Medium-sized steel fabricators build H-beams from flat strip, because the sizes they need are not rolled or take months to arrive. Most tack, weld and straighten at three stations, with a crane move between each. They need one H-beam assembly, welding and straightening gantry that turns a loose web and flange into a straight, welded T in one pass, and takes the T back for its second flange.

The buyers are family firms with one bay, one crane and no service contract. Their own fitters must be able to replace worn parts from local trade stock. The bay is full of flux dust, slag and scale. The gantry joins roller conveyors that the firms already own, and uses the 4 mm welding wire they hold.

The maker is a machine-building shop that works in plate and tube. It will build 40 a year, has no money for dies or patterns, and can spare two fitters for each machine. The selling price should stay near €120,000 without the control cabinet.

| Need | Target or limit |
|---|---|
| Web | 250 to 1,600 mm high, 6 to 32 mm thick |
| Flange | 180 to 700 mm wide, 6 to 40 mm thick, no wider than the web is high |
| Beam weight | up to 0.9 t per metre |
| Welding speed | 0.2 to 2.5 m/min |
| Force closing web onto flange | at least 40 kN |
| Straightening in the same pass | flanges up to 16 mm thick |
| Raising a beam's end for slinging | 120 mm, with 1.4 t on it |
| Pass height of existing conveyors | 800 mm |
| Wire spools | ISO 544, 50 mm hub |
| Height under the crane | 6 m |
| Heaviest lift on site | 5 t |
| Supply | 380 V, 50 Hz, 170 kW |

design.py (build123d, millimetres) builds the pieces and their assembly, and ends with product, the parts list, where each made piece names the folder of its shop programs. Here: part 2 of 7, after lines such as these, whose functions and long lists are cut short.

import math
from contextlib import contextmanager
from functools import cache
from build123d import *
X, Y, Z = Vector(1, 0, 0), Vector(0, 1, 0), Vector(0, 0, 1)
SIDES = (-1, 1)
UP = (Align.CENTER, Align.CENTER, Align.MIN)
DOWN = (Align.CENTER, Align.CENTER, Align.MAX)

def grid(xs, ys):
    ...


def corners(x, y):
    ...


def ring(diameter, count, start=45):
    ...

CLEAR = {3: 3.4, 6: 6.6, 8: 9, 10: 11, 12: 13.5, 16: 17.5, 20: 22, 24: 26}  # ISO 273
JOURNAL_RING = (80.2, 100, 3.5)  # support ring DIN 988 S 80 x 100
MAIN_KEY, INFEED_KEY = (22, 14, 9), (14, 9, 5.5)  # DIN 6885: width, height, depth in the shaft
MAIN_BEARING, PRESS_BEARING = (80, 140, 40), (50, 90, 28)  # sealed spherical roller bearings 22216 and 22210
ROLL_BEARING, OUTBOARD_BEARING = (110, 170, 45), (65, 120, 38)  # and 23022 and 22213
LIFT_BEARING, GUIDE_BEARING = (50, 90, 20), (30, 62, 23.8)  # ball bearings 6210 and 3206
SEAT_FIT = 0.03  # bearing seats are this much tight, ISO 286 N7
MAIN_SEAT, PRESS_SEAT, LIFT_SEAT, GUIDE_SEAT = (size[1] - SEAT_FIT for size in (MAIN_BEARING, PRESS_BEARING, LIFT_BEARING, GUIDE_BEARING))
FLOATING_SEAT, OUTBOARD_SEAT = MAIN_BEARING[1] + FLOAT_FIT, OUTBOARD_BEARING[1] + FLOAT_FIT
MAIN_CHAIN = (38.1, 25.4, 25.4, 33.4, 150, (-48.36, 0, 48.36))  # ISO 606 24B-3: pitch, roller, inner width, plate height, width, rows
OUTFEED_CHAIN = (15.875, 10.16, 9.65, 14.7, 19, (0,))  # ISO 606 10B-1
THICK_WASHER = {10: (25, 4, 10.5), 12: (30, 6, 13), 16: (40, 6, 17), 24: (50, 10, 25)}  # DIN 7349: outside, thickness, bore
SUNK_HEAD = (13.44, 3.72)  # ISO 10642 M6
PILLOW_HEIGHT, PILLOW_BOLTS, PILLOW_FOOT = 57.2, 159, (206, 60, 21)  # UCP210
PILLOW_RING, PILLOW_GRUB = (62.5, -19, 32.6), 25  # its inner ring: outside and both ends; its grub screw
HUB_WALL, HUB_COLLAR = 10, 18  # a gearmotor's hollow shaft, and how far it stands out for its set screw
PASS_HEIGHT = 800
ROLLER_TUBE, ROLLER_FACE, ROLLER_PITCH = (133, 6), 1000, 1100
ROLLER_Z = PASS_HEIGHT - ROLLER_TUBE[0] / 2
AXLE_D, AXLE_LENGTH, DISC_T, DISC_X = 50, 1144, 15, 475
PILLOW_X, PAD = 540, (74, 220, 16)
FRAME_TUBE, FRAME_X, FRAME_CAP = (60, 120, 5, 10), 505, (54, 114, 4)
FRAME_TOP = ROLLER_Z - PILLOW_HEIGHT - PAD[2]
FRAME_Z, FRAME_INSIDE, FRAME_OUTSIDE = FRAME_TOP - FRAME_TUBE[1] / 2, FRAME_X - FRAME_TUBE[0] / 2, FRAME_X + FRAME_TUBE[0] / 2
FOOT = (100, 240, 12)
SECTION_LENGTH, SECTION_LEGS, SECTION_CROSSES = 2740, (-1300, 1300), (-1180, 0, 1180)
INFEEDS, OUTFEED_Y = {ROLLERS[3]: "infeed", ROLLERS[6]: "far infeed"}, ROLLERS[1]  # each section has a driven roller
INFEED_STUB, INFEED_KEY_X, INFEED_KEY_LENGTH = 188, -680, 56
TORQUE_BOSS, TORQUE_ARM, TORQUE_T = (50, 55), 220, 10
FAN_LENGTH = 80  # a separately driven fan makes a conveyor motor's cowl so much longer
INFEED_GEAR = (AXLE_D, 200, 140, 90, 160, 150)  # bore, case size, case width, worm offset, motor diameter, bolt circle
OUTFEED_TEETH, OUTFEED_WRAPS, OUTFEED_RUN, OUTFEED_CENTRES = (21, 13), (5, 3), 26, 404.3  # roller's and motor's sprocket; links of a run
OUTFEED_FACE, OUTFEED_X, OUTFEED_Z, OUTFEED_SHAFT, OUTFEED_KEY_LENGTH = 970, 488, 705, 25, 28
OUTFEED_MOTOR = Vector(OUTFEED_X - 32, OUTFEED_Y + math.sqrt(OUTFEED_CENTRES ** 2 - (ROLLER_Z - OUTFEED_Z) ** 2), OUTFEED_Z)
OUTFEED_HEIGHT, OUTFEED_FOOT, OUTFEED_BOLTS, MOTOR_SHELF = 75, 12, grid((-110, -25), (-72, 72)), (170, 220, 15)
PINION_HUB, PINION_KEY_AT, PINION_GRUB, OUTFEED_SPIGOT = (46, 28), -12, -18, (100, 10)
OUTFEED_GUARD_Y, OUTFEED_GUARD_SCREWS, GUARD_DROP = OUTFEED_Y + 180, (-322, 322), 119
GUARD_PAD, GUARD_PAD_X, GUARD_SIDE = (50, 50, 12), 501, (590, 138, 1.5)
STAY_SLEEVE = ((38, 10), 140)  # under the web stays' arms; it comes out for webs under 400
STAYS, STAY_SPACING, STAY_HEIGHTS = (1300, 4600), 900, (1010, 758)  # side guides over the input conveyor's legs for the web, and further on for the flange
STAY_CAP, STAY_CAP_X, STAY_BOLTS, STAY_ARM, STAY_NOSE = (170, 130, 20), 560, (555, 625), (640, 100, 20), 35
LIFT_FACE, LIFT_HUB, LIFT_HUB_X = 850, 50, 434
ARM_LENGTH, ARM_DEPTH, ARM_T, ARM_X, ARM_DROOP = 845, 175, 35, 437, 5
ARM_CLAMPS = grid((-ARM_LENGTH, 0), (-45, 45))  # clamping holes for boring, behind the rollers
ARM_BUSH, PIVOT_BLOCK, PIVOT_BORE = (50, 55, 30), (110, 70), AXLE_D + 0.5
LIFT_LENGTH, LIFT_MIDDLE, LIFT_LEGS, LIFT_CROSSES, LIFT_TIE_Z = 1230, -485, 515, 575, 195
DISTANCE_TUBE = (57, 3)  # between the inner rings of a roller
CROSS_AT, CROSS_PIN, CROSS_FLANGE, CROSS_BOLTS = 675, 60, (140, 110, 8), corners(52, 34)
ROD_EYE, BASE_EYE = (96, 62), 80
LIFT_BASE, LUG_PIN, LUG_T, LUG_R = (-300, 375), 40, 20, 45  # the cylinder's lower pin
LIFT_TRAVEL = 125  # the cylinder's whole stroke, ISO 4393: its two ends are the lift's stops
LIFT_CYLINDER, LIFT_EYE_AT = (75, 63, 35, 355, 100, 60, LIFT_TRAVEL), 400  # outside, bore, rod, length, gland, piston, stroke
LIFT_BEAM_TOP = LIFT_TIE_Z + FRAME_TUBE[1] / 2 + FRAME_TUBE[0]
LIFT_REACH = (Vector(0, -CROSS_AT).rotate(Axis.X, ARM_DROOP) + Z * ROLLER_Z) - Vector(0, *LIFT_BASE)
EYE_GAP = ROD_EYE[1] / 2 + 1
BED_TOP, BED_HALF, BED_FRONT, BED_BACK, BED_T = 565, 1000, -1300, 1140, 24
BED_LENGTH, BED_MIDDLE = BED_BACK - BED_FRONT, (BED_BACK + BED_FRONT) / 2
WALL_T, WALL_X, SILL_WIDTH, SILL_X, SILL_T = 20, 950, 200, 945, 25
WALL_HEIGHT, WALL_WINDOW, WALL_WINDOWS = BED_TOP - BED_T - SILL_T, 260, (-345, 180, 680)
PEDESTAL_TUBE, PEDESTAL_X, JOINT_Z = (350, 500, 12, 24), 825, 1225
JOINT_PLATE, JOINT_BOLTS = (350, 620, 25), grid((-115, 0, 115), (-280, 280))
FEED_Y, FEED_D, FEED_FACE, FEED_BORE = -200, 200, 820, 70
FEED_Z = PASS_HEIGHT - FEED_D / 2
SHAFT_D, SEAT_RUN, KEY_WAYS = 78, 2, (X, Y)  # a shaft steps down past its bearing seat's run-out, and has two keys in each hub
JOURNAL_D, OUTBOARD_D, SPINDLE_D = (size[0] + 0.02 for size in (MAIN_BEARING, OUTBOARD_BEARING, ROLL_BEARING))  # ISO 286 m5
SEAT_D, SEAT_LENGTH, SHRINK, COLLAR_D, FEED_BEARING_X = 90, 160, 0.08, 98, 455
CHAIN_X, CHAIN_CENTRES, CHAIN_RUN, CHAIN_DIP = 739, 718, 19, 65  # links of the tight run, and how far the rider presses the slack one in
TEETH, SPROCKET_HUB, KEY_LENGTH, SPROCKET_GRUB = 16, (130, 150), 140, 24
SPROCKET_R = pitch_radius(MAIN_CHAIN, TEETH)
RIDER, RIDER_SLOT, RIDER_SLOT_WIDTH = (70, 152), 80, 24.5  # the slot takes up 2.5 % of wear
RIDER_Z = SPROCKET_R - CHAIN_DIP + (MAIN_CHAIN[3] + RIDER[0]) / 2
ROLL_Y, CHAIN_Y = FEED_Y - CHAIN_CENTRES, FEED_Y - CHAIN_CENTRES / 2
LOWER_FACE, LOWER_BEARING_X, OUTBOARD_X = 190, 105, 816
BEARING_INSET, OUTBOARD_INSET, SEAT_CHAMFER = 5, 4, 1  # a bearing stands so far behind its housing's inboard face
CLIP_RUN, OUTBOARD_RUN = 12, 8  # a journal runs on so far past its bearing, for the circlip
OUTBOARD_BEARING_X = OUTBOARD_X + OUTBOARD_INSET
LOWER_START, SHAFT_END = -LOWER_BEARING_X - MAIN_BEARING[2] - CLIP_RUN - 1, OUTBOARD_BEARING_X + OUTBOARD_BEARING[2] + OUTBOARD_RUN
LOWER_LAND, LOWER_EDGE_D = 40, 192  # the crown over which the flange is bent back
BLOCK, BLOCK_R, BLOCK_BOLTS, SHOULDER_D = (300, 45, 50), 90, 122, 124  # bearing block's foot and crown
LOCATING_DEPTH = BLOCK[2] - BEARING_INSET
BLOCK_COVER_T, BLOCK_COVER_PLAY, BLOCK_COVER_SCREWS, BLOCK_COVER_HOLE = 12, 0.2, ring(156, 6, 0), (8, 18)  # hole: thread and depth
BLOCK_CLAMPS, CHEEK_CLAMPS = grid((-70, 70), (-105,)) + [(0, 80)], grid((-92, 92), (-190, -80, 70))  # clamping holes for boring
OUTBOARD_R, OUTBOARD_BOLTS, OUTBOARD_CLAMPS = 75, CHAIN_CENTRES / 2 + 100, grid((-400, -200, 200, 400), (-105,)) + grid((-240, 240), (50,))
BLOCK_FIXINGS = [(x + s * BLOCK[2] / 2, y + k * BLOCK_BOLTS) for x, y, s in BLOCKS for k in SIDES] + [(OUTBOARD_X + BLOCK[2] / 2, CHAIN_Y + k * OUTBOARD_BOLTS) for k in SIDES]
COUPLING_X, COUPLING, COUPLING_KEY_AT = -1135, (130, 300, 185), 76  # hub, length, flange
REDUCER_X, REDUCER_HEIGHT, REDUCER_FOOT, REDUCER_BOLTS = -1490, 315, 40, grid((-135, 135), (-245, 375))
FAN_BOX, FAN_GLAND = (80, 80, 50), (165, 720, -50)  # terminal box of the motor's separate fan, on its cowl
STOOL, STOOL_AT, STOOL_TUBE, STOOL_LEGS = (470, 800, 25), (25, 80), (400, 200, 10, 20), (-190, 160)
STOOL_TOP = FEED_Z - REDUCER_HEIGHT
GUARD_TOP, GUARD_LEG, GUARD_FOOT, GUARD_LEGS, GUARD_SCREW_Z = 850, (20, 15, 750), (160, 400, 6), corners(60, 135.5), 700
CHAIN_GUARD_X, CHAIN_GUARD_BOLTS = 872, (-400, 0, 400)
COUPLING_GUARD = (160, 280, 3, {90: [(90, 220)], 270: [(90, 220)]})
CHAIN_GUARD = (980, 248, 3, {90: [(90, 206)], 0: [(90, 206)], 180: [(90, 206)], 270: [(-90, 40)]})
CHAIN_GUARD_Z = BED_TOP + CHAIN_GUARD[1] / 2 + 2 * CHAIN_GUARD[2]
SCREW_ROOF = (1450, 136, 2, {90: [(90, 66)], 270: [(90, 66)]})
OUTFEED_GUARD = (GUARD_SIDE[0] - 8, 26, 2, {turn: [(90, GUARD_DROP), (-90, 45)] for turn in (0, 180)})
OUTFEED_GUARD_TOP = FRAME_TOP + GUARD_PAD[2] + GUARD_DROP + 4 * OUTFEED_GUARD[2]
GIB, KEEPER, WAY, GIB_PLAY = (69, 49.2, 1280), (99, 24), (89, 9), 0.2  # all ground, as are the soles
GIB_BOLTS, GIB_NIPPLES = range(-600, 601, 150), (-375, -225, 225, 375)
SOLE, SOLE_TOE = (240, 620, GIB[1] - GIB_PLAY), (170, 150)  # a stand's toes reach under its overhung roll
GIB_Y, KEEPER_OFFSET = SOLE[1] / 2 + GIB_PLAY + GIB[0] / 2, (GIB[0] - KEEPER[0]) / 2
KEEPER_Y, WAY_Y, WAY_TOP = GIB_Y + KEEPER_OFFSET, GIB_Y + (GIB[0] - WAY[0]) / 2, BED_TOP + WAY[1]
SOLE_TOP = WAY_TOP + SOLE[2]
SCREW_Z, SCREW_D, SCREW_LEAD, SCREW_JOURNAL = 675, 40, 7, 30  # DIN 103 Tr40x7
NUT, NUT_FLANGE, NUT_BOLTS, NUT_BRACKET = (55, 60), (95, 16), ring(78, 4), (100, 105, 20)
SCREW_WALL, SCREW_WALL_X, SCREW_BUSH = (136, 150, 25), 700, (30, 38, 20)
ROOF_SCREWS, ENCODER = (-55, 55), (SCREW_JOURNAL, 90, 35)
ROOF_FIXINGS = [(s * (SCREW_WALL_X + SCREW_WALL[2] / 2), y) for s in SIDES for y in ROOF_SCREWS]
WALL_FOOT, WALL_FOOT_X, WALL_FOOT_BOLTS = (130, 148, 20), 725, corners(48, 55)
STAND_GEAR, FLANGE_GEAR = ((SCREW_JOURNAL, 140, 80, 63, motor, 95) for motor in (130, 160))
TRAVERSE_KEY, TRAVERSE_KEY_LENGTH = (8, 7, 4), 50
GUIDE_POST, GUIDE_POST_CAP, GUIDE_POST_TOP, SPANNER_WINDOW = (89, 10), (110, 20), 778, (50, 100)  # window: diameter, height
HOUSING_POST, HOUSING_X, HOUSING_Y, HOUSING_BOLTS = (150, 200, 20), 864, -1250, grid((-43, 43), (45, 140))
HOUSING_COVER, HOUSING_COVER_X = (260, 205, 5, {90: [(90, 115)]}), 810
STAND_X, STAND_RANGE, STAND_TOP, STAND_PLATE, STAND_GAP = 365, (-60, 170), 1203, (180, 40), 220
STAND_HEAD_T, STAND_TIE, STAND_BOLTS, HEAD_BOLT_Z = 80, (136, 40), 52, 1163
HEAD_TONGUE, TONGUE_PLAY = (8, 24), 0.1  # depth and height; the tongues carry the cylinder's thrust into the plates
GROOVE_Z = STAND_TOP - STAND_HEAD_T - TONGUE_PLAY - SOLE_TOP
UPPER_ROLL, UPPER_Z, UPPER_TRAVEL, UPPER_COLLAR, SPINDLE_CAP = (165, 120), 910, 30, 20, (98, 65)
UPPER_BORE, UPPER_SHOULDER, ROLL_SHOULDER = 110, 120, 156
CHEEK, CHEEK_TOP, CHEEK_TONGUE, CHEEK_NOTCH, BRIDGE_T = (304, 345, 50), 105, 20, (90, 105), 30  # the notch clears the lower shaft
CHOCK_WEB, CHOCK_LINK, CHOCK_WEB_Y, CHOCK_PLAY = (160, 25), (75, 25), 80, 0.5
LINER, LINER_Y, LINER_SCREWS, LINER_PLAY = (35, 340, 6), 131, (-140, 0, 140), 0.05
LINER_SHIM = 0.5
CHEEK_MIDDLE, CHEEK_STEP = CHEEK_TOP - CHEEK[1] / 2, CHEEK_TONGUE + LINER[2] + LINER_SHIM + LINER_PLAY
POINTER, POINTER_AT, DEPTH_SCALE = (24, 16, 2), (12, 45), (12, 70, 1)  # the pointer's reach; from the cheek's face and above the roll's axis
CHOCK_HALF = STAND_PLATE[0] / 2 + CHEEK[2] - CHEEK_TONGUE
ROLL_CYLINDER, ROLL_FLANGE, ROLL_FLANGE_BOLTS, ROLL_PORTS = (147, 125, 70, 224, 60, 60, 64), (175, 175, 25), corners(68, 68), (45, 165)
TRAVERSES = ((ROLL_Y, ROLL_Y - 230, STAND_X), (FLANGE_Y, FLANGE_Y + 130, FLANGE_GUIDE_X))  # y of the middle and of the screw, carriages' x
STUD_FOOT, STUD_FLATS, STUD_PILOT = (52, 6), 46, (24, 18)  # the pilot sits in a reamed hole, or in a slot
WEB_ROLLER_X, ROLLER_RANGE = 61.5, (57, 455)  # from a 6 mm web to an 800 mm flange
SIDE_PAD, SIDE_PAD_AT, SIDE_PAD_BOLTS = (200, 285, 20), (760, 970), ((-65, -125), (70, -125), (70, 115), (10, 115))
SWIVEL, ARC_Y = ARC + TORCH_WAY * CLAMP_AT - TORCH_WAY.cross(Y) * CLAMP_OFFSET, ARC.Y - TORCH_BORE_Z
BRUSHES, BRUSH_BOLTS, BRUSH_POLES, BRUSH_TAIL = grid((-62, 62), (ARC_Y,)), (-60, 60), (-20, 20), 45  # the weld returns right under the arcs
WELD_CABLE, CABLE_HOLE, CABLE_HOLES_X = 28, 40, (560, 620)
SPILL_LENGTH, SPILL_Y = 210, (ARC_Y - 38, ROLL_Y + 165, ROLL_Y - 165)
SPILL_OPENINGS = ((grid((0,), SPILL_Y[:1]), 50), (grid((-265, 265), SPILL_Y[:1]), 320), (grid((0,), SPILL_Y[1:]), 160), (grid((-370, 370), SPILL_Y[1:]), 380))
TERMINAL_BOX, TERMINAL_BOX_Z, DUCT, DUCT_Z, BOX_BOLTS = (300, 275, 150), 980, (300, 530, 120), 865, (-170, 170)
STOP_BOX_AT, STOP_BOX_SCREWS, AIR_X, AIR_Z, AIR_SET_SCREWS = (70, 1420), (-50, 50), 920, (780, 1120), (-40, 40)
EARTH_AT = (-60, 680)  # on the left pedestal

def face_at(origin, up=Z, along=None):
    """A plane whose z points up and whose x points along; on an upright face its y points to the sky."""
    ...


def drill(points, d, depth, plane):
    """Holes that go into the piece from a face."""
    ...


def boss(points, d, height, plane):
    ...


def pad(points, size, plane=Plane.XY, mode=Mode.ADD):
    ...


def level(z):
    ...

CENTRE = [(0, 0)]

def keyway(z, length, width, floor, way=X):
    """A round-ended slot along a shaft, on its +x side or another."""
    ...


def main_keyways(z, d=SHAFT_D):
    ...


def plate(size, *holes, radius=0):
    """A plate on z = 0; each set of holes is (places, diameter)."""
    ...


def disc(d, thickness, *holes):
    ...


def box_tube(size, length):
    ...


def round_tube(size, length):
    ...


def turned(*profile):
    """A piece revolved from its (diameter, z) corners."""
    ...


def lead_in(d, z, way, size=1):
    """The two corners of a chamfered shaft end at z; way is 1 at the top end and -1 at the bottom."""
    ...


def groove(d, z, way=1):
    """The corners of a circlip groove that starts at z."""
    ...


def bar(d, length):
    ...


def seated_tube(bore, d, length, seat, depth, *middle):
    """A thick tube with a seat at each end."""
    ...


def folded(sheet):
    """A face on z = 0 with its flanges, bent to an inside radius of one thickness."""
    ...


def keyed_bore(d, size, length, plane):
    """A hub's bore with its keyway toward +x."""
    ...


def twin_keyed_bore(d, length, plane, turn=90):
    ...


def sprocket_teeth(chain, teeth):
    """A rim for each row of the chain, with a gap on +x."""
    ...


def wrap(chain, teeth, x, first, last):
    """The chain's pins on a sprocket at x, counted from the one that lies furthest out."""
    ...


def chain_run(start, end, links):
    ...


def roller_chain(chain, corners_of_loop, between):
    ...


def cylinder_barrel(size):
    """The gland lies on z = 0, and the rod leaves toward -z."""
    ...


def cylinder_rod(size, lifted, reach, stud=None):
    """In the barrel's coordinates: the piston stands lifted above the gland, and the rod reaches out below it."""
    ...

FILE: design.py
def finned_motor(d, length, plane, fan=0):
    """An induction motor's flange, ribbed frame, fan cowl and terminal box, standing on a face."""
    boss(CENTRE, d, 14, plane)
    boss(CENTRE, 0.85 * d, length, plane)
    with Locations(plane):
        with PolarLocations(0.44 * d, 16):
            Box(0.08 * d, 4, 0.75 * length, align=UP)
    boss(CENTRE, d, 0.3 * length + fan, plane.offset(0.7 * length))
    pad([(0.55 * d, 0)], (0.36 * d, 0.5 * d, 0.5 * d), plane.offset(0.2 * length))


def gearmotor_case(size, fan=0):
    """A hollow-shaft worm gearmotor; its face lies on z = 0 and its motor points to -x."""
    bore, case, width, worm, motor, bolts = size
    with BuildPart() as part:
        add(plate((case, case, width), radius=case / 5))
        pad([(0, worm)], (case, 80, width))
        boss(CENTRE, 70, 25, face_at((-case / 2, worm, width / 2), -X, Z))
        finned_motor(motor, 1.7 * motor, face_at((-case / 2 - 25, worm, width / 2), -X, Z), fan)
        drill(CENTRE, bore + 2 * HUB_WALL + 0.1, width, level(width))
        drill(ring(bolts, 4), 8, 20, face_at((0, 0, 0), -Z))
    return part.part


def gearmotor_hub(size, key_size=None):
    radius, length = size[0] / 2 + HUB_WALL, size[2] + HUB_COLLAR
    with BuildPart() as hub:
        boss(CENTRE, 2 * radius, length - 0.5, level(0.5))
        keyed_bore(size[0], key_size, length, level(length)) if key_size else Hole(size[0] / 2)
        drill(CENTRE, 8, HUB_WALL, face_at((radius, 0, length - HUB_COLLAR / 2), X))
    return hub.part


# ---------------------------------------------------------------- conveyors

def make_conveyor_rail():
    return box_tube(FRAME_TUBE, SECTION_LENGTH)


def make_guard_pad():
    return plate(GUARD_PAD, ([(OUTFEED_X - GUARD_PAD_X, 0)], 6))


def guard_side(*slots):
    """A side of the outfeed chain's guard, which hangs from y = 0. Each slot drops over a shaft: its y and z in the line, and the slot's width."""
    with BuildPart() as part:
        with BuildSketch():
            RectangleRounded(*GUARD_SIDE[:2], 2 * OUTFEED_GUARD[2], align=(Align.CENTER, Align.MAX))
            for y, z, width in slots:
                with Locations((y - OUTFEED_GUARD_Y, z - OUTFEED_GUARD_TOP)):
                    Circle(width / 2, mode=Mode.SUBTRACT)
                    Rectangle(width, GUARD_SIDE[1], align=(Align.CENTER, Align.MAX), mode=Mode.SUBTRACT)
        extrude(amount=GUARD_SIDE[2])
    return part.part


def make_inner_guard_side():
    return guard_side((OUTFEED_Y, ROLLER_Z, 84), (OUTFEED_MOTOR.Y, OUTFEED_Z, 70))


def make_outer_guard_side():
    return guard_side((OUTFEED_Y, ROLLER_Z, AXLE_D + 6))


def make_frame_cross():
    return box_tube(FRAME_TUBE, 2 * FRAME_INSIDE)


def make_frame_leg():
    return box_tube(FRAME_TUBE, FRAME_TOP - FRAME_TUBE[1] - FOOT[2])


def make_frame_cap():
    return plate(FRAME_CAP, (CENTRE, 5), radius=8)  # with a vent


def make_foot_plate():
    return plate(FOOT, (grid((0,), (-92, 92)), CLEAR[16]), radius=10)  # for M16 floor anchors


def make_bearing_pad():
    return plate(PAD, (grid((0,), (-PILLOW_BOLTS / 2, PILLOW_BOLTS / 2)), 16))


def make_roller_tube():
    return round_tube(ROLLER_TUBE, ROLLER_FACE)


def make_outfeed_tube():
    return round_tube(ROLLER_TUBE, OUTFEED_FACE)


def make_roller_disc():
    return disc(ROLLER_TUBE[0] - 2 * ROLLER_TUBE[1] - 0.2, DISC_T, (CENTRE, AXLE_D + 0.2))


def make_roller_shaft():
    return bar(AXLE_D, AXLE_LENGTH)


def make_infeed_shaft():
    with BuildPart() as shaft:
        add(bar(AXLE_D, AXLE_LENGTH + INFEED_STUB))
        keyway(AXLE_LENGTH / 2 - INFEED_KEY_X, INFEED_KEY_LENGTH, INFEED_KEY[0], AXLE_D / 2 - INFEED_KEY[2])
    return shaft.part


def make_pillow_block():
    """Housing and outer ring; the shaft lies along z and the foot toward -y."""
    foot = face_at((0, -PILLOW_HEIGHT, 0), Y, X)
    with BuildPart() as housing:
        with BuildSketch():
            Circle(56.8)
            Polygon((-62, -45), (62, -45), (56.8, 0), (-56.8, 0), align=None)
        extrude(amount=19, both=True)
        with Locations(foot):
            add(plate(PILLOW_FOOT, (grid((-PILLOW_BOLTS / 2, PILLOW_BOLTS / 2), (0,)), 20), radius=18))
        boss(CENTRE, 7, 64, face_at((0, 0, 0), Y.rotate(Axis.Z, -40), Z))  # grease nipple
        for s in SIDES:
            drill(CENTRE, 82, 7, face_at(Z * 19 * s, Z * s))
        Hole(PILLOW_RING[0] / 2 + 0.05)
    return housing.part


def make_pillow_ring():
    outside, start, end = PILLOW_RING
    with BuildPart() as part:
        boss(CENTRE, outside, end - start, level(start))
        Hole(AXLE_D / 2)
        drill(CENTRE, 10, 10, face_at((0, outside / 2, PILLOW_GRUB), Y))
    return part.part


def make_torque_boss():
    with BuildPart() as part:
        Cylinder(TORQUE_BOSS[0] / 2, TORQUE_BOSS[1], align=UP)
        drill(CENTRE, 16, 30, level(TORQUE_BOSS[1]))
    return part.part


def make_torque_arm():
    anchor = (-TORQUE_ARM, FRAME_Z - ROLLER_Z)
    with BuildPart() as arm:
        with BuildSketch() as outline:
            Polygon((80, 80), (-80, 80), (anchor[0] - 35, anchor[1] + 20), (anchor[0] - 35, anchor[1] - 35), (anchor[0] + 20, anchor[1] - 35), (80, -80), align=None)
            fillet(outline.vertices(), 15)
        extrude(amount=TORQUE_T)
        for points, d in ((CENTRE, 76), (ring(INFEED_GEAR[5], 4), CLEAR[8]), ([anchor], CLEAR[16])):
            drill(points, d, TORQUE_T, level(TORQUE_T))
    return arm.part


def make_motor_shelf():
    """Its origin lies under the gearmotor's face."""
    with BuildPart() as shelf:
        pad([(FRAME_INSIDE - OUTFEED_MOTOR.X - MOTOR_SHELF[0] / 2, 0)], MOTOR_SHELF)
        drill(OUTFEED_BOLTS, 10, MOTOR_SHELF[2], level(MOTOR_SHELF[2]))
    return shelf.part


def make_outfeed_gearmotor():
    """In-line helical gearmotor; its shaft points to +x, and the slots in its foot tighten the chain."""
    sole = level(-OUTFEED_HEIGHT)
    with BuildPart() as case:
        pad([(-70, 0)], (140, 104, OUTFEED_HEIGHT + 58), sole)
        fillet(case.edges().filter_by(Axis.X).group_by(Axis.Z)[-1], 40)
        with BuildSketch(sole):
            with Locations((-70, 0)):
                Rectangle(140, 200)
            with Locations(*OUTFEED_BOLTS):
                SlotCenterToCenter(20, CLEAR[10], rotation=90, mode=Mode.SUBTRACT)
        extrude(amount=OUTFEED_FOOT)
        finned_motor(130, 220, face_at((-140, 0, 0), -X, Y), FAN_LENGTH)
        drill(CENTRE, OUTFEED_SHAFT + 0.1, 101, face_at((0, 0, 0), X))
        with Locations(face_at((0, 0, 0), X)):
            add(disc(*OUTFEED_SPIGOT, (CENTRE, PINION_HUB[0] + 4)))  # it keeps fingers out of the guard's slot
    return case.part


def make_outfeed_gearmotor_shaft():
    """Its origin lies at the sprocket's teeth."""
    with BuildPart() as shaft:
        boss(CENTRE, OUTFEED_SHAFT, 138, level(-132))
        keyway(PINION_KEY_AT, OUTFEED_KEY_LENGTH, TRAVERSE_KEY[0], OUTFEED_SHAFT / 2 - TRAVERSE_KEY[2])
    return shaft.part


def make_outfeed_pinion():
    hub, length = PINION_HUB
    with BuildPart() as pinion:
        Cylinder(hub / 2, length, align=DOWN)
        sprocket_teeth(OUTFEED_CHAIN, OUTFEED_TEETH[1])
        keyed_bore(OUTFEED_SHAFT, TRAVERSE_KEY, length + 5, level(5))
        drill(CENTRE, 6, 10, face_at((hub / 2, 0, PINION_GRUB), X))
    return pinion.part


def make_outfeed_sprocket():
    with BuildPart() as sprocket:
        Cylinder(38, 22, align=DOWN)
        sprocket_teeth(OUTFEED_CHAIN, OUTFEED_TEETH[0])
        Hole(AXLE_D / 2 + 0.1)
    return sprocket.part


def make_outfeed_chain():
    driven, driver = (wrap(OUTFEED_CHAIN, teeth, s * OUTFEED_CENTRES / 2, -k, k) for s, teeth, k in zip(SIDES, OUTFEED_TEETH, OUTFEED_WRAPS))
    return roller_chain(OUTFEED_CHAIN, driver + driven, chain_run(driver[-1], driven[0], OUTFEED_RUN) + chain_run(driven[-1], driver[0], OUTFEED_RUN))


def make_outfeed_guard():
    with BuildPart() as guard:
        add(folded(OUTFEED_GUARD))
        with Locations(*grid(OUTFEED_GUARD_SCREWS, (0,))):
            Hole(CLEAR[6] / 2)
    return guard.part


def make_web_stay_post():
    return box_tube(FRAME_TUBE, STAY_HEIGHTS[0] - STAY_CAP[2] - FRAME_TOP)


def make_flange_stay_post():
    return box_tube(FRAME_TUBE, STAY_HEIGHTS[1] - STAY_CAP[2] - FRAME_TOP)


def make_stay_cap():
    return plate(STAY_CAP, ([(x - STAY_CAP_X, 0) for x in STAY_BOLTS], 16), radius=5)


def make_stay_sleeve():
    return round_tube(*STAY_SLEEVE)


def make_stay_arm():
    """Its origin lies on the roller, and the slot sets it to the plate."""
    slot = STAY_BOLTS[0] - ROLLER_RANGE[1], STAY_BOLTS[1] - ROLLER_RANGE[0]
    with BuildPart() as arm:
        with BuildSketch():
            with Locations((STAY_ARM[0] / 2 - STAY_NOSE, 0)):
                RectangleRounded(*STAY_ARM[:2], 30)
            Circle(STUD_PILOT[0] / 2, mode=Mode.SUBTRACT)
            SlotCenterPoint((sum(slot) / 2, 0), (slot[1], 0), CLEAR[16], mode=Mode.SUBTRACT)
        extrude(amount=STAY_ARM[2])
    return arm.part


# ---------------------------------------------------------------- lifting rollers

def make_lift_rail():
    return box_tube(FRAME_TUBE, LIFT_LENGTH)


def make_lift_tie():
    return box_tube(FRAME_TUBE, 2 * LIFT_LEGS - FRAME_TUBE[1])


def make_lift_beam():
    return plate((*FRAME_TUBE[:2], 2 * FRAME_X + 20))


def make_lift_lug():
    with BuildPart() as lug:
        with BuildSketch():
            Circle(LUG_R)
            Rectangle(2 * LUG_R, LIFT_BASE[1] - LIFT_BEAM_TOP, align=(Align.CENTER, Align.MAX))
            Circle(LUG_PIN / 2 + 0.2, mode=Mode.SUBTRACT)
        extrude(amount=LUG_T)
    return lug.part


def make_lug_pin():
    grip = 2 * (EYE_GAP + LUG_T) + 0.5
    return turned((0, -8), *lead_in(52, -8, -1), (52, 0), (LUG_PIN, 0), *groove(LUG_PIN, grip), *lead_in(LUG_PIN, grip + 7, 1), (0, grip + 7))


def make_pivot_block():
    width, thickness = PIVOT_BLOCK
    with BuildPart() as block:
        with BuildSketch() as outline:
            with Locations((0, width / 2)):
                Rectangle(width, width / 2 + ROLLER_Z - FRAME_TOP, align=(Align.CENTER, Align.MAX))
            chamfer(outline.vertices().group_by(Axis.Y)[-1], 20)
            Circle(PIVOT_BORE / 2, mode=Mode.SUBTRACT)
        extrude(amount=thickness)
        drill(CENTRE, 12, width / 2, face_at((width / 2, 0, thickness / 2), X))
    return block.part


def make_pivot_axle():
    return bar(AXLE_D, 2 * (FRAME_INSIDE + PIVOT_BLOCK[1]))


def make_lift_axle():
    return bar(AXLE_D, 2 * (ARM_X + ARM_T))


def make_lift_arm():
    with BuildPart() as arm:
        with BuildSketch():
            with Locations((-ARM_LENGTH / 2, 0)):
                SlotCenterToCenter(ARM_LENGTH, ARM_DEPTH)
        extrude(amount=ARM_T)
        drill(CENTRE, ARM_BUSH[1], ARM_T, level(ARM_T))
        drill(ARM_CLAMPS, CLEAR[6], ARM_T, level(ARM_T))
        drill([(-ARM_LENGTH, 0)], AXLE_D + 0.1, ARM_T, level(ARM_T))
        drill(CENTRE, 12, ARM_DEPTH / 2, face_at((-ARM_LENGTH - ARM_DEPTH / 2, 0, ARM_T / 2), -X))
        drill(CENTRE, CLEAR[16], ARM_T, face_at((-CROSS_AT, 0, ARM_T)))
        drill(CROSS_BOLTS, 12, ARM_T, face_at((-CROSS_AT, 0, ARM_T)))
    return arm.part


def make_lift_tube():
    return round_tube(ROLLER_TUBE, LIFT_FACE)


def make_lift_hub():
    d, seat, width = ROLLER_TUBE[0] - 2 * ROLLER_TUBE[1] - 0.2, LIFT_SEAT, LIFT_BEARING[2]
    return turned((78, 0), *lead_in(d, 0, -1), *lead_in(d, LIFT_HUB, 1), (seat + 2, LIFT_HUB), (seat, LIFT_HUB - 1), (seat, LIFT_HUB - width), (78, LIFT_HUB - width))


def make_lift_distance_tube():
    return round_tube(DISTANCE_TUBE, 2 * (LIFT_HUB_X - LIFT_BEARING[2]))


def make_roller_spacer():
    return disc(62, ARM_X - LIFT_HUB_X, (CENTRE, AXLE_D + 0.5))


def make_cross_pin():
    """Smooth where it bends most: the cylinder's lower lugs keep the rod's eye in the middle."""
    with BuildPart() as pin:
        add(bar(CROSS_PIN, 2 * ARM_X))
        drill(CENTRE, 16, 35, level(2 * ARM_X))
        drill(CENTRE, 16, 35, face_at((0, 0, 0), -Z))
    return pin.part


def make_cross_flange():
    return plate(CROSS_FLANGE, (CENTRE, CROSS_PIN + 0.5), (CROSS_BOLTS, CLEAR[12]), radius=3)


def make_lift_barrel():
    with BuildPart() as barrel:
        add(cylinder_barrel(LIFT_CYLINDER))
        pad(CENTRE, (ROD_EYE[1] - 12, 44, LIFT_EYE_AT - LIFT_CYLINDER[3]), level(LIFT_CYLINDER[3]))
        boss(CENTRE, BASE_EYE, ROD_EYE[1], face_at((-ROD_EYE[1] / 2, 0, LIFT_EYE_AT), X))
        drill(CENTRE, LUG_PIN + 0.2, ROD_EYE[1], face_at((ROD_EYE[1] / 2, 0, LIFT_EYE_AT), X))
        pad([(0, 290)], (50, 90, 45), face_at((33, 0, 0), X))  # counterbalance valve with both ports; it lets an overloaded roller sink
    return barrel.part


def make_lift_rod():
    reach = LIFT_REACH.length - LIFT_EYE_AT
    with BuildPart() as rod:
        boss(CENTRE, *ROD_EYE, face_at((-ROD_EYE[1] / 2, 0, -reach), X))
        chamfer(rod.edges().filter_by(GeomType.CIRCLE), 2)
        add(cylinder_rod(LIFT_CYLINDER, LIFT_TRAVEL, reach))
        drill(CENTRE, CROSS_PIN + 0.2, ROD_EYE[1], face_at((ROD_EYE[1] / 2, 0, -reach), X))
    return rod.part


# ---------------------------------------------------------------- base and main drive

def make_bed_plate():
    """Its top is faced and drilled once the base is welded."""
    top = level(BED_T)
    with BuildPart() as bed:
        with BuildSketch():
            with Locations((0, BED_MIDDLE)):
                Rectangle(2 * BED_HALF, BED_LENGTH)
            for places, width in SPILL_OPENINGS:  # spent flux, slag and scale fall through these
                with Locations(*places):
                    RectangleRounded(width, SPILL_LENGTH, 20, mode=Mode.SUBTRACT)
            with Locations(*BRUSHES):
                SlotCenterToCenter(2 * BRUSH_POLES[1], CABLE_HOLE, rotation=90, mode=Mode.SUBTRACT)
        extrude(amount=BED_T)
        drill([(s * x, ARC_Y) for s in SIDES for x in CABLE_HOLES_X], CABLE_HOLE, BED_T, top)
        drill(BLOCK_FIXINGS, 20, BED_T, top)
        drill(grid(GIB_BOLTS, [y + k * KEEPER_Y for y, _, _ in TRAVERSES for k in SIDES]), 20, BED_T, top)
        drill([(s * WALL_FOOT_X + u, line + v) for _, line, _ in TRAVERSES for s in SIDES for u, v in WALL_FOOT_BOLTS], 12, BED_T, top)
        drill([(CHAIN_GUARD_X + 25, CHAIN_Y + y) for y in CHAIN_GUARD_BOLTS], 8, BED_T, top)
        drill([(x, y + v) for x, y in BRUSHES for v in BRUSH_BOLTS], 12, BED_T, top)
    return bed.part


def make_base_wall():
    return plate((BED_LENGTH - 40, WALL_HEIGHT, WALL_T), ([(y - BED_MIDDLE, 0) for y in WALL_WINDOWS], WALL_WINDOW))


def make_base_rib():
    return plate((2 * WALL_X, WALL_HEIGHT, WALL_T), (grid((-600, 0, 600), (0,)), WALL_WINDOW))


def make_base_sill():
    return plate((SILL_WIDTH, BED_LENGTH, SILL_T), (grid((60,), (-1100, -450, 450, 1100)), CLEAR[24]), radius=10)  # for M24 floor anchors


def pedestal(s):
    """The box under the column on side s; its z is the height above the bed."""
    front = face_at((0, -PEDESTAL_TUBE[1] / 2, -BED_TOP), -Y)
    with BuildPart() as part:
        add(box_tube(PEDESTAL_TUBE, JOINT_Z - JOINT_PLATE[2] - BED_TOP))
        drill([(s * (SIDE_PAD_AT[0] + u - PEDESTAL_X), SIDE_PAD_AT[1] + v) for u, v in SIDE_PAD_BOLTS], 12, 13, front)
        drill(grid(BOX_BOLTS, (DUCT_Z if s > 0 else TERMINAL_BOX_Z,)), 8, 13, face_at((s * PEDESTAL_TUBE[0] / 2, 0, -BED_TOP), X * s))
        if s > 0:
            drill(grid([AIR_X + u - PEDESTAL_X for u in AIR_SET_SCREWS], AIR_Z), 6, 13, front)
        else:
            drill([EARTH_AT], 8, 13, face_at((-PEDESTAL_TUBE[0] / 2, 0, -BED_TOP), -X))
    return part.part


def make_left_pedestal():
    return pedestal(-1)


def make_right_pedestal():
    return pedestal(1)


def make_pedestal_top():
    return plate(JOINT_PLATE, (JOINT_BOLTS, 20), (CENTRE, 160), radius=10)


def bore_seats(points, d, depth):
    """Bearing seats that go down from z = 0, each with its lead-in."""
    with Locations(*points):
        CounterSinkHole(d / 2, d / 2 + SEAT_CHAMFER, depth, counter_sink_angle=90)


def block_body():
    """A main bearing's block before it is bored."""
    height = FEED_Z - BED_TOP
    with BuildPart() as block:
        with BuildSketch():
            Circle(BLOCK_R)
            Rectangle(2 * BLOCK_R, height, align=(Align.CENTER, Align.MAX))
            with Locations((0, -height)):
                Rectangle(*BLOCK[:2], align=(Align.CENTER, Align.MIN))
        extrude(amount=-BLOCK[2])
        drill(BLOCK_CLAMPS, CLEAR[6], BLOCK[2], Plane.XY)
        drill(grid((-BLOCK_BOLTS, BLOCK_BOLTS), (0,)), CLEAR[20], BLOCK[1], face_at((0, BLOCK[1] - height, -BLOCK[2] / 2), Y))
    return block.part


def make_bearing_block():
    """It is bored right through, and its bearing's outer ring slides in it."""
    with BuildPart() as block:
        add(block_body())
        bore_seats(CENTRE, FLOATING_SEAT, BLOCK[2])
    return block.part

def make_locating_block():
    """It holds its bearing's outer ring between a lip and the cover. Its outboard face lies on z = 0."""
    with BuildPart() as block:
        add(block_body())
        bore_seats(CENTRE, MAIN_SEAT, LOCATING_DEPTH)
        drill(CENTRE, SHOULDER_D, BLOCK[2], Plane.XY)
        drill(BLOCK_COVER_SCREWS, *BLOCK_COVER_HOLE, Plane.XY)
    return block.part


def make_locating_cover():
    """Its flange seats on z = 0, and its spigot reaches into the block up to the outer ring."""
    spigot, reach = MAIN_BEARING[1] - BLOCK_COVER_PLAY, LOCATING_DEPTH - MAIN_BEARING[2] - BLOCK_COVER_PLAY
    with BuildPart() as cover:
        add(turned((SHOULDER_D, -BLOCK_COVER_T), *lead_in(2 * BLOCK_R, -BLOCK_COVER_T, -1), (2 * BLOCK_R, 0), (spigot, 0), *lead_in(spigot, reach, 1), (SHOULDER_D, reach)))
        drill(BLOCK_COVER_SCREWS, CLEAR[BLOCK_COVER_HOLE[0]], BLOCK_COVER_T, Plane.XY)
    return cover.part


def make_outboard_frame():
    """It carries both shafts outside their sprockets, and takes the chain's pull between them. Both outer rings slide in it."""
    height, shafts = FEED_Z - BED_TOP, grid((-CHAIN_CENTRES / 2, CHAIN_CENTRES / 2), (0,))
    with BuildPart() as frame:
        with BuildSketch():
            SlotCenterToCenter(CHAIN_CENTRES, 2 * OUTBOARD_R)
            Rectangle(CHAIN_CENTRES + 2 * OUTBOARD_R, height, align=(Align.CENTER, Align.MAX))
            RectangleRounded(120, 232, 25)
            with Locations((0, -height)):
                Rectangle(2 * OUTBOARD_BOLTS + 48, BLOCK[1], align=(Align.CENTER, Align.MIN))
            with Locations((0, RIDER_Z - RIDER_SLOT / 2)):
                SlotCenterToCenter(RIDER_SLOT, RIDER_SLOT_WIDTH, rotation=90, mode=Mode.SUBTRACT)
        extrude(amount=-BLOCK[2])
        bore_seats(shafts, OUTBOARD_SEAT, BLOCK[2])
        drill(OUTBOARD_CLAMPS, CLEAR[6], BLOCK[2], Plane.XY)
        drill(grid((-OUTBOARD_BOLTS, OUTBOARD_BOLTS), (0,)), CLEAR[20], BLOCK[1], face_at((0, BLOCK[1] - height, -BLOCK[2] / 2), Y))
    return frame.part


def make_chain_rider():
    """The chain's plates slide under it; it is turned on a little when it has worn."""
    with BuildPart() as rider:
        add(bar(*RIDER))
        drill(CENTRE, 24, 50, level(RIDER[1]))
    return rider.part


def make_feed_barrel():
    return seated_tube(FEED_BORE, FEED_D, FEED_FACE, SEAT_D, SEAT_LENGTH + 5)


def clip_groove(shoulder, way=1):
    """The groove behind a main bearing and its support ring."""
    return groove(JOURNAL_D, shoulder + way * (MAIN_BEARING[2] + JOURNAL_RING[2]), way)


def past_bearing(shoulder):
    """A main bearing's seat and the step down behind it."""
    end = shoulder + MAIN_BEARING[2] + CLIP_RUN
    return [(JOURNAL_D, shoulder), *clip_groove(shoulder), (JOURNAL_D, end), (SHAFT_D, end + 2 * SEAT_RUN)]


def outboard_end():
    return [*lead_in(SHAFT_D, OUTBOARD_BEARING_X, 1), (OUTBOARD_D, OUTBOARD_BEARING_X), *groove(OUTBOARD_D, OUTBOARD_BEARING_X + OUTBOARD_BEARING[2]),
            *lead_in(OUTBOARD_D, SHAFT_END, 1), (0, SHAFT_END)]


def feed_stub(end, key_x):
    """A journal that is shrunk into the feed roller; z is the distance from the line's middle."""
    face = FEED_FACE / 2
    with BuildPart() as stub:
        add(turned((0, face - SEAT_LENGTH), *lead_in(SEAT_D + SHRINK, face - SEAT_LENGTH, -1), (SEAT_D + SHRINK, face), (COLLAR_D, face),
                   (COLLAR_D, FEED_BEARING_X), *past_bearing(FEED_BEARING_X), *end))
        main_keyways(key_x)
    return stub.part


def make_drive_journal():
    return feed_stub([*lead_in(SHAFT_D, -COUPLING_X - 2, 1), (0, -COUPLING_X - 2)], -COUPLING_X - COUPLING_KEY_AT)


def make_chain_journal():
    return feed_stub(outboard_end(), CHAIN_X)


def make_lower_roll():
    end = [(SEAT_D, 3), (SEAT_D + 6, 0), *lead_in(LOWER_EDGE_D, 0, -1, 3), (FEED_D, (LOWER_FACE - LOWER_LAND) / 2)]
    return turned(*end, *[(d, LOWER_FACE - z) for d, z in end[::-1]])


def make_lower_shaft():
    journal, seat = JOURNAL_D, SEAT_D + SHRINK
    with BuildPart() as shaft:
        add(turned((0, LOWER_START), *lead_in(journal, LOWER_START, -1), *clip_groove(-LOWER_BEARING_X, -1), (journal, -LOWER_BEARING_X), *lead_in(seat, -LOWER_BEARING_X, -1),
                   *lead_in(seat, LOWER_BEARING_X, 1), *past_bearing(LOWER_BEARING_X), *outboard_end()))
        main_keyways(CHAIN_X)
    return shaft.part


def make_sprocket():
    hub, length = SPROCKET_HUB
    with BuildPart() as sprocket:
        Cylinder(hub / 2, length)
        sprocket_teeth(MAIN_CHAIN, TEETH)
        twin_keyed_bore(SHAFT_D, length, level(length / 2))
        drill(CENTRE, 12, 22, face_at((hub / 2, 0, SPROCKET_GRUB), X))
    return sprocket.part


def make_chain():
    quarter, dip = TEETH // 4, [Vector(s * MAIN_CHAIN[0] / 2, SPROCKET_R - CHAIN_DIP) for s in (1, -1)]
    driver, driven = wrap(MAIN_CHAIN, TEETH, CHAIN_CENTRES / 2, -quarter, quarter + 1), wrap(MAIN_CHAIN, TEETH, -CHAIN_CENTRES / 2, -quarter - 1, quarter)
    slack = (CHAIN_RUN - 3) // 2
    return roller_chain(MAIN_CHAIN, driver + dip + driven, chain_run(driver[-1], dip[0], slack) + chain_run(dip[1], driven[0], slack) + chain_run(driven[-1], driver[0], CHAIN_RUN))


def make_chain_guard():
    with BuildPart() as guard:
        add(folded(CHAIN_GUARD))
        drill(grid(CHAIN_GUARD_BOLTS, (-25,)), CLEAR[8], 10, face_at((0, -CHAIN_GUARD[1] / 2, 0), Y))
        with BuildSketch():
            with Locations((0, FEED_Z + RIDER_Z - RIDER_SLOT / 2 - CHAIN_GUARD_Z)):
                SlotCenterToCenter(RIDER_SLOT, THICK_WASHER[24][0] + 4, rotation=90)  # the rider is set with the guard on
        extrude(amount=CHAIN_GUARD[2], mode=Mode.SUBTRACT)
    return guard.part


def make_coupling():
    hub, length, flange = COUPLING
    with BuildPart() as coupling:
        Cylinder(hub / 2, length)
        Cylinder(flange / 2, 36)
        with Locations(*ring((hub + flange) / 2, 6, 30)):
            Cylinder(9, 52)  # fitted bolts
        twin_keyed_bore(SHAFT_D, length / 2, level(length / 2), -90)
        twin_keyed_bore(MAIN_BEARING[0], length / 2, level(0))
        drill(grid((0,), (-COUPLING_KEY_AT, COUPLING_KEY_AT)), 12, 22, face_at((hub / 2, 0, 0), X))
    return coupling.part


def make_reducer():
    """Helical-bevel gearmotor; the origin lies on the output shaft, which points to +x."""
    sole = level(-REDUCER_HEIGHT)
    with BuildPart() as case:
        pad([(0, 72)], (310, 515, 500), sole)
        fillet(case.edges().filter_by(Axis.X).group_by(Axis.Z)[-1], 50)
        pad(grid((-157, 90, 157), (65,)), (30, 550, 520), sole)
        pad(grid((0,), range(-225, 150, 40)), (310, 14, 30), face_at((0, -175, 0), -Y))  # cooling ribs
        pad([(0, 65)], (344, 690, REDUCER_FOOT), sole)
        drill(REDUCER_BOLTS, CLEAR[24], REDUCER_FOOT, sole.offset(REDUCER_FOOT))
        boss(CENTRE, 300, 195, face_at((0, 0, 0), X))
        boss(ring(250, 8), 24, 207, face_at((0, 0, 0), X))
        drill(CENTRE, MAIN_BEARING[0] + 0.1, 297, face_at((195, 0, 0), X))
        pad([(122, -165)], (100, 110, 36), face_at((0, -180, 0), -Y))  # boss for a torque arm
        drill([(122, -165)], 36, 30, face_at((0, -216, 0), -Y))
        boss([(-20, 0), (50, 0)], 30, 35, level(180))  # breather and filler plug
        finned_motor(250, 460, face_at((0, 329, -50), Y, X))  # IEC 112M, flange B5
        pad(CENTRE, FAN_BOX, face_at(FAN_GLAND, -X))
    return case.part


def make_reducer_shaft():
    end = COUPLING_X - REDUCER_X
    with BuildPart() as shaft:
        add(turned((0, -100), (MAIN_BEARING[0], -100), *lead_in(MAIN_BEARING[0], end - 2, 1), (0, end - 2)))
        main_keyways(end - COUPLING_KEY_AT, MAIN_BEARING[0])
    return shaft.part


def make_stool_top():
    return plate(STOOL, ([(x - STOOL_AT[0], y - STOOL_AT[1]) for x, y in REDUCER_BOLTS], 24), radius=10)


def make_stool_sole():
    return plate(STOOL, (corners(190, 360), CLEAR[24]), (grid((0,), STOOL_LEGS), 60), radius=10)


def make_stool_leg():
    return box_tube(STOOL_TUBE, STOOL_TOP - 2 * STOOL[2])


def make_coupling_guard():
    with BuildPart() as guard:
        add(folded(COUPLING_GUARD))
        drill([(x, GUARD_TOP - GUARD_SCREW_Z) for x, _ in GUARD_LEGS[::2]], CLEAR[8], 2 * COUPLING_GUARD[1], face_at(Y * COUPLING_GUARD[1], Y))
    return guard.part


def make_guard_leg():
    with BuildPart() as leg:
        Box(*GUARD_LEG, align=UP)
        drill([(0, GUARD_SCREW_Z - GUARD_FOOT[2])], 8, GUARD_LEG[1], face_at(Y * GUARD_LEG[1] / 2, Y))
    return leg.part


def make_guard_foot():
    return plate(GUARD_FOOT, (grid((0,), (-178, 178)), CLEAR[12]), radius=10)


def make_earth_brush():
    """A sprung copper-graphite shoe in its holder, pressed up to the pass line."""
    height = PASS_HEIGHT - BED_TOP
    with BuildPart() as brush:
        pad(CENTRE, (40, 64, height))
        chamfer(brush.edges().filter_by(Axis.X).group_by(Axis.Z)[-1], 12)
        pad(CENTRE, (60, 84, height - 40))
        add(plate((60, 150, 12), (grid((0,), BRUSH_BOLTS), CLEAR[12])))
        boss(grid((0,), BRUSH_POLES), WELD_CABLE + 6, BRUSH_TAIL, level(-BRUSH_TAIL))  # insulated cable sockets
    return brush.part


# ---------------------------------------------------------------- traverses

def make_stand_sole():
    """Its toes point to -x."""
    length, width, thickness = SOLE
    with BuildPart() as sole:
        with BuildSketch() as outline:
            Rectangle(length, width)
            with Locations(*[(-(length + SOLE_TOE[0]) / 2, s * (width - SOLE_TOE[1]) / 2) for s in SIDES]):
                Rectangle(*SOLE_TOE)
            fillet(outline.vertices().group_by(Axis.X)[1], 25)
        extrude(amount=thickness)
    return sole.part


def make_guide_sole():
    return plate(SOLE, (CENTRE, 75))


def gib_bar(size, bolt_line, nipples=()):
    """The soles run on its -x side, and y is the height from its middle."""
    with BuildPart() as part:
        Box(*size[:2], GIB[2])
        drill(grid((0,), GIB_BOLTS), CLEAR[20], size[1], face_at((bolt_line, size[1] / 2, 0), Y))
        for z in nipples:
            for d, depth in ((5, size[0]), (6, 10)):
                drill([(0, z)], d, depth, face_at((size[0] / 2, 0, 0), X))
    return part.part


def make_way_strip():
    return gib_bar(WAY, KEEPER_Y - WAY_Y)


def make_gib():
    return gib_bar(GIB, KEEPER_OFFSET, GIB_NIPPLES)


def make_keeper():
    return gib_bar(KEEPER, 0)


def upright(size, below, *holes):
    """A plate whose origin lies on the lead screw, below which its lower edge stands."""
    with BuildPart() as part:
        pad([(0, size[1] / 2 - below)], size)
        for points, d in holes:
            drill(points, d, size[2], level(size[2]))
    return part.part


def make_nut_bracket():
    return upright(NUT_BRACKET, SCREW_Z - SOLE_TOP, (CENTRE, NUT[0] + 1), (NUT_BOLTS, 8))


def make_screw_wall():
    below = SCREW_Z - BED_TOP - WALL_FOOT[2]
    with BuildPart() as wall:
        add(upright(SCREW_WALL, below, (CENTRE, SCREW_BUSH[1]), (ring(STAND_GEAR[5], 4), CLEAR[8])))
        drill(grid(ROOF_SCREWS, (0,)), 8, 18, face_at((0, SCREW_WALL[1] - below, SCREW_WALL[2] / 2), Y))
    return wall.part


def make_screw_roof():
    """It keeps flux and scale off the lead screw and its nuts."""
    with BuildPart() as roof:
        add(folded(SCREW_ROOF))
        drill(ROOF_FIXINGS, CLEAR[8], SCREW_ROOF[2], level(SCREW_ROOF[2]))
    return roof.part


def make_encoder():
    bore, case, width = ENCODER
    with BuildPart() as encoder:
        add(plate((case, case, width), (CENTRE, bore + 2 * HUB_WALL + 0.1), radius=12))
        drill(ring(STAND_GEAR[5], 4), 8, 20, face_at((0, 0, 0), -Z))
    return encoder.part


def make_wall_foot():
    return plate(WALL_FOOT, (WALL_FOOT_BOLTS, CLEAR[12]), radius=8)


def make_screw_bush():
    bore, seat, length = SCREW_BUSH
    outside = seat + 2 * SEAT_FIT
    return turned((bore + 0.12, -4), (seat + 8, -4), (seat + 8, 0), (outside, 0), *lead_in(outside, length, 1, 0.5), (bore + 0.12, length))


def make_lead_screw():
    """Left- and right-hand halves, with the drive end toward +z."""
    shoulder, wall = SCREW_WALL_X - 4.1, SCREW_WALL_X + SCREW_WALL[2]
    end, tail = (wall + size[2] + HUB_COLLAR for size in (STAND_GEAR, ENCODER))
    with BuildPart() as screw:
        add(turned((0, -tail), *lead_in(SCREW_JOURNAL, -tail, -1), (SCREW_JOURNAL, -shoulder), (SCREW_D, -shoulder), (SCREW_D, shoulder),
                   (SCREW_JOURNAL, shoulder), *lead_in(SCREW_JOURNAL, end, 1), (0, end)))
        keyway(wall + STAND_GEAR[2] / 2, TRAVERSE_KEY_LENGTH, TRAVERSE_KEY[0], SCREW_JOURNAL / 2 - TRAVERSE_KEY[2])
    return screw.part


def make_lead_nut():
    with BuildPart() as nut:
        add(disc(*NUT_FLANGE, (NUT_BOLTS, CLEAR[8])))
        Cylinder(NUT[0] / 2, NUT[1], align=DOWN)
        Hole(SCREW_D / 2 + 0.05)
    return nut.part


def make_guide_post():
    with BuildPart() as post:
        add(round_tube(GUIDE_POST, GUIDE_POST_TOP - GUIDE_POST_CAP[1] - SOLE_TOP))
        drill([(0, SPANNER_WINDOW[1])], SPANNER_WINDOW[0], GUIDE_POST[0] / 2, face_at(Y * -GUIDE_POST[0] / 2, -Y))  # a spanner reaches the roller's bolt
    return post.part


def make_guide_post_cap():
    return disc(*GUIDE_POST_CAP, (CENTRE, STUD_PILOT[0]))


def make_housing_post():
    return upright(HOUSING_POST, 0, (HOUSING_BOLTS, 16))


def housing_cover(s):
    with BuildPart() as cover:
        add(folded(HOUSING_COVER))
        drill([(x - s * (HOUSING_X - HOUSING_COVER_X), z - HOUSING_COVER[1] / 2 - 8) for x, z in HOUSING_BOLTS], CLEAR[16], HOUSING_COVER[2], level(HOUSING_COVER[2]))
    return cover.part


def make_left_housing_cover():
    return housing_cover(-1)


def make_right_housing_cover():
    return housing_cover(1)


# ---------------------------------------------------------------- straightener

def make_stand_plate():
    """The chock runs on its edges, and its +y face is grooved for the head."""
    depth, height = (size + TONGUE_PLAY for size in HEAD_TONGUE)
    with BuildPart() as part:
        Box(*STAND_PLATE, STAND_TOP - SOLE_TOP, align=UP)
        pad([(0, (STAND_PLATE[1] - depth) / 2)], (STAND_PLATE[0], depth, height), level(GROOVE_Z), Mode.SUBTRACT)
        holes = grid((-STAND_BOLTS, 0, STAND_BOLTS), (HEAD_BOLT_Z,)) + grid((-STAND_BOLTS, STAND_BOLTS), (PASS_HEIGHT,))
        drill(holes, CLEAR[16], STAND_PLATE[1], face_at((0, -STAND_PLATE[1] / 2, -SOLE_TOP), -Y))
    return part.part


def make_stand_head():
    with BuildPart() as head:
        Box(STAND_PLATE[0], STAND_GAP, STAND_HEAD_T, align=DOWN)
        pad(CENTRE, (STAND_PLATE[0], STAND_GAP + 2 * HEAD_TONGUE[0], HEAD_TONGUE[1]), level(-STAND_HEAD_T))
        Hole(ROLL_CYLINDER[2] / 2 + 15)
        drill(ROLL_FLANGE_BOLTS, 16, 28, Plane.XY)
        for s in SIDES:
            drill(grid((-STAND_BOLTS, 0, STAND_BOLTS), (HEAD_BOLT_Z - STAND_TOP,)), 16, 28, face_at(Y * s * STAND_GAP / 2, Y * s))
    return head.part


def make_stand_tie():
    with BuildPart() as tie:
        Box(*STAND_TIE, STAND_GAP)
        for s in SIDES:
            drill(grid((-STAND_BOLTS, STAND_BOLTS), (0,)), 16, 28, face_at(Z * s * STAND_GAP / 2, Z * s))
    return tie.part


def chock_cheek(size, shoulder):
    """Its outer face lies on z = 0; its tongue runs between the stand's plates, and its lips carry the liners."""
    back = level(-CHEEK[2])
    with BuildPart() as cheek:
        with BuildSketch(back):
            with Locations((0, CHEEK_MIDDLE)):
                Rectangle(*CHEEK[:2])
            with Locations((0, CHEEK_TOP - CHEEK[1])):
                SlotOverall(2 * CHEEK_NOTCH[1], CHEEK_NOTCH[0], rotation=90, mode=Mode.SUBTRACT)
        extrude(amount=CHEEK[2])
        pad(grid((-CHEEK[0] / 2, CHEEK[0] / 2), (CHEEK_MIDDLE,)), (CHEEK[0] - STAND_GAP + 2 * CHOCK_PLAY, CHEEK[1], CHEEK_STEP), back, Mode.SUBTRACT)
        drill(CENTRE, size[1] - SEAT_FIT, size[2], Plane.XY)
        drill(CENTRE, shoulder, CHEEK[2], Plane.XY)
        drill(CHEEK_CLAMPS, CLEAR[6], CHEEK[2], Plane.XY)
        drill(grid((-LINER_Y, LINER_Y), LINER_SCREWS), 6, CHEEK[2], face_at(Y * CHEEK_MIDDLE))
    return cheek.part


def make_chock_cheek():
    return chock_cheek(MAIN_BEARING, SHOULDER_D)


def make_roll_cheek():
    """The cheek next to the roll. Either edge takes the pointer."""
    with BuildPart() as cheek:
        add(chock_cheek(ROLL_BEARING, ROLL_SHOULDER))
        for s in SIDES:
            drill(CENTRE, 6, 14, face_at((s * CHEEK[0] / 2, POINTER_AT[1], -POINTER_AT[0]), X * s))
    return cheek.part


def make_chock_liner():
    with BuildPart() as liner:
        Box(*LINER, align=DOWN)
        with Locations(*grid((0,), LINER_SCREWS)):
            CounterSinkHole(CLEAR[6] / 2, SUNK_HEAD[0] / 2 + 1, counter_sink_angle=90)
    return liner.part


def make_chock_shim():
    """It lies behind a liner. Its thickness is picked from 0.1 to 1, in steps of 0.05, to give the welded chock its play in the stand."""
    return plate((*LINER[:2], LINER_SHIM), (grid((0,), LINER_SCREWS), CLEAR[6]))


def make_depth_pointer():
    reach, width, thickness = POINTER
    with BuildPart() as pointer:
        with BuildSketch():
            Polygon((-10, -width / 2), (10, -width / 2), (reach, 0), (10, width / 2), (-10, width / 2), align=None)
            Circle(CLEAR[6] / 2, mode=Mode.SUBTRACT)
        extrude(amount=thickness)
    return pointer.part


def make_depth_scale():
    """A tick for every 2 mm"""
    with BuildPart() as rule:
        add(plate(DEPTH_SCALE))
        for step, length in ((2, 5), (10, 10)):
            pad(grid((0,), range(-UPPER_TRAVEL, UPPER_TRAVEL + 1, step)), (length, 0.4, 0.2), level(DEPTH_SCALE[2] - 0.2), Mode.SUBTRACT)
    return rule.part


def make_chock_link():
    return plate((2 * (CHOCK_HALF - CHEEK[2]), *CHOCK_LINK))


def make_chock_web():
    return plate((2 * (CHOCK_HALF - CHEEK[2]), *CHOCK_WEB))


def make_chock_bridge():
    return plate((2 * CHOCK_HALF - 20, STAND_GAP - 6, BRIDGE_T), (CENTRE, 24))
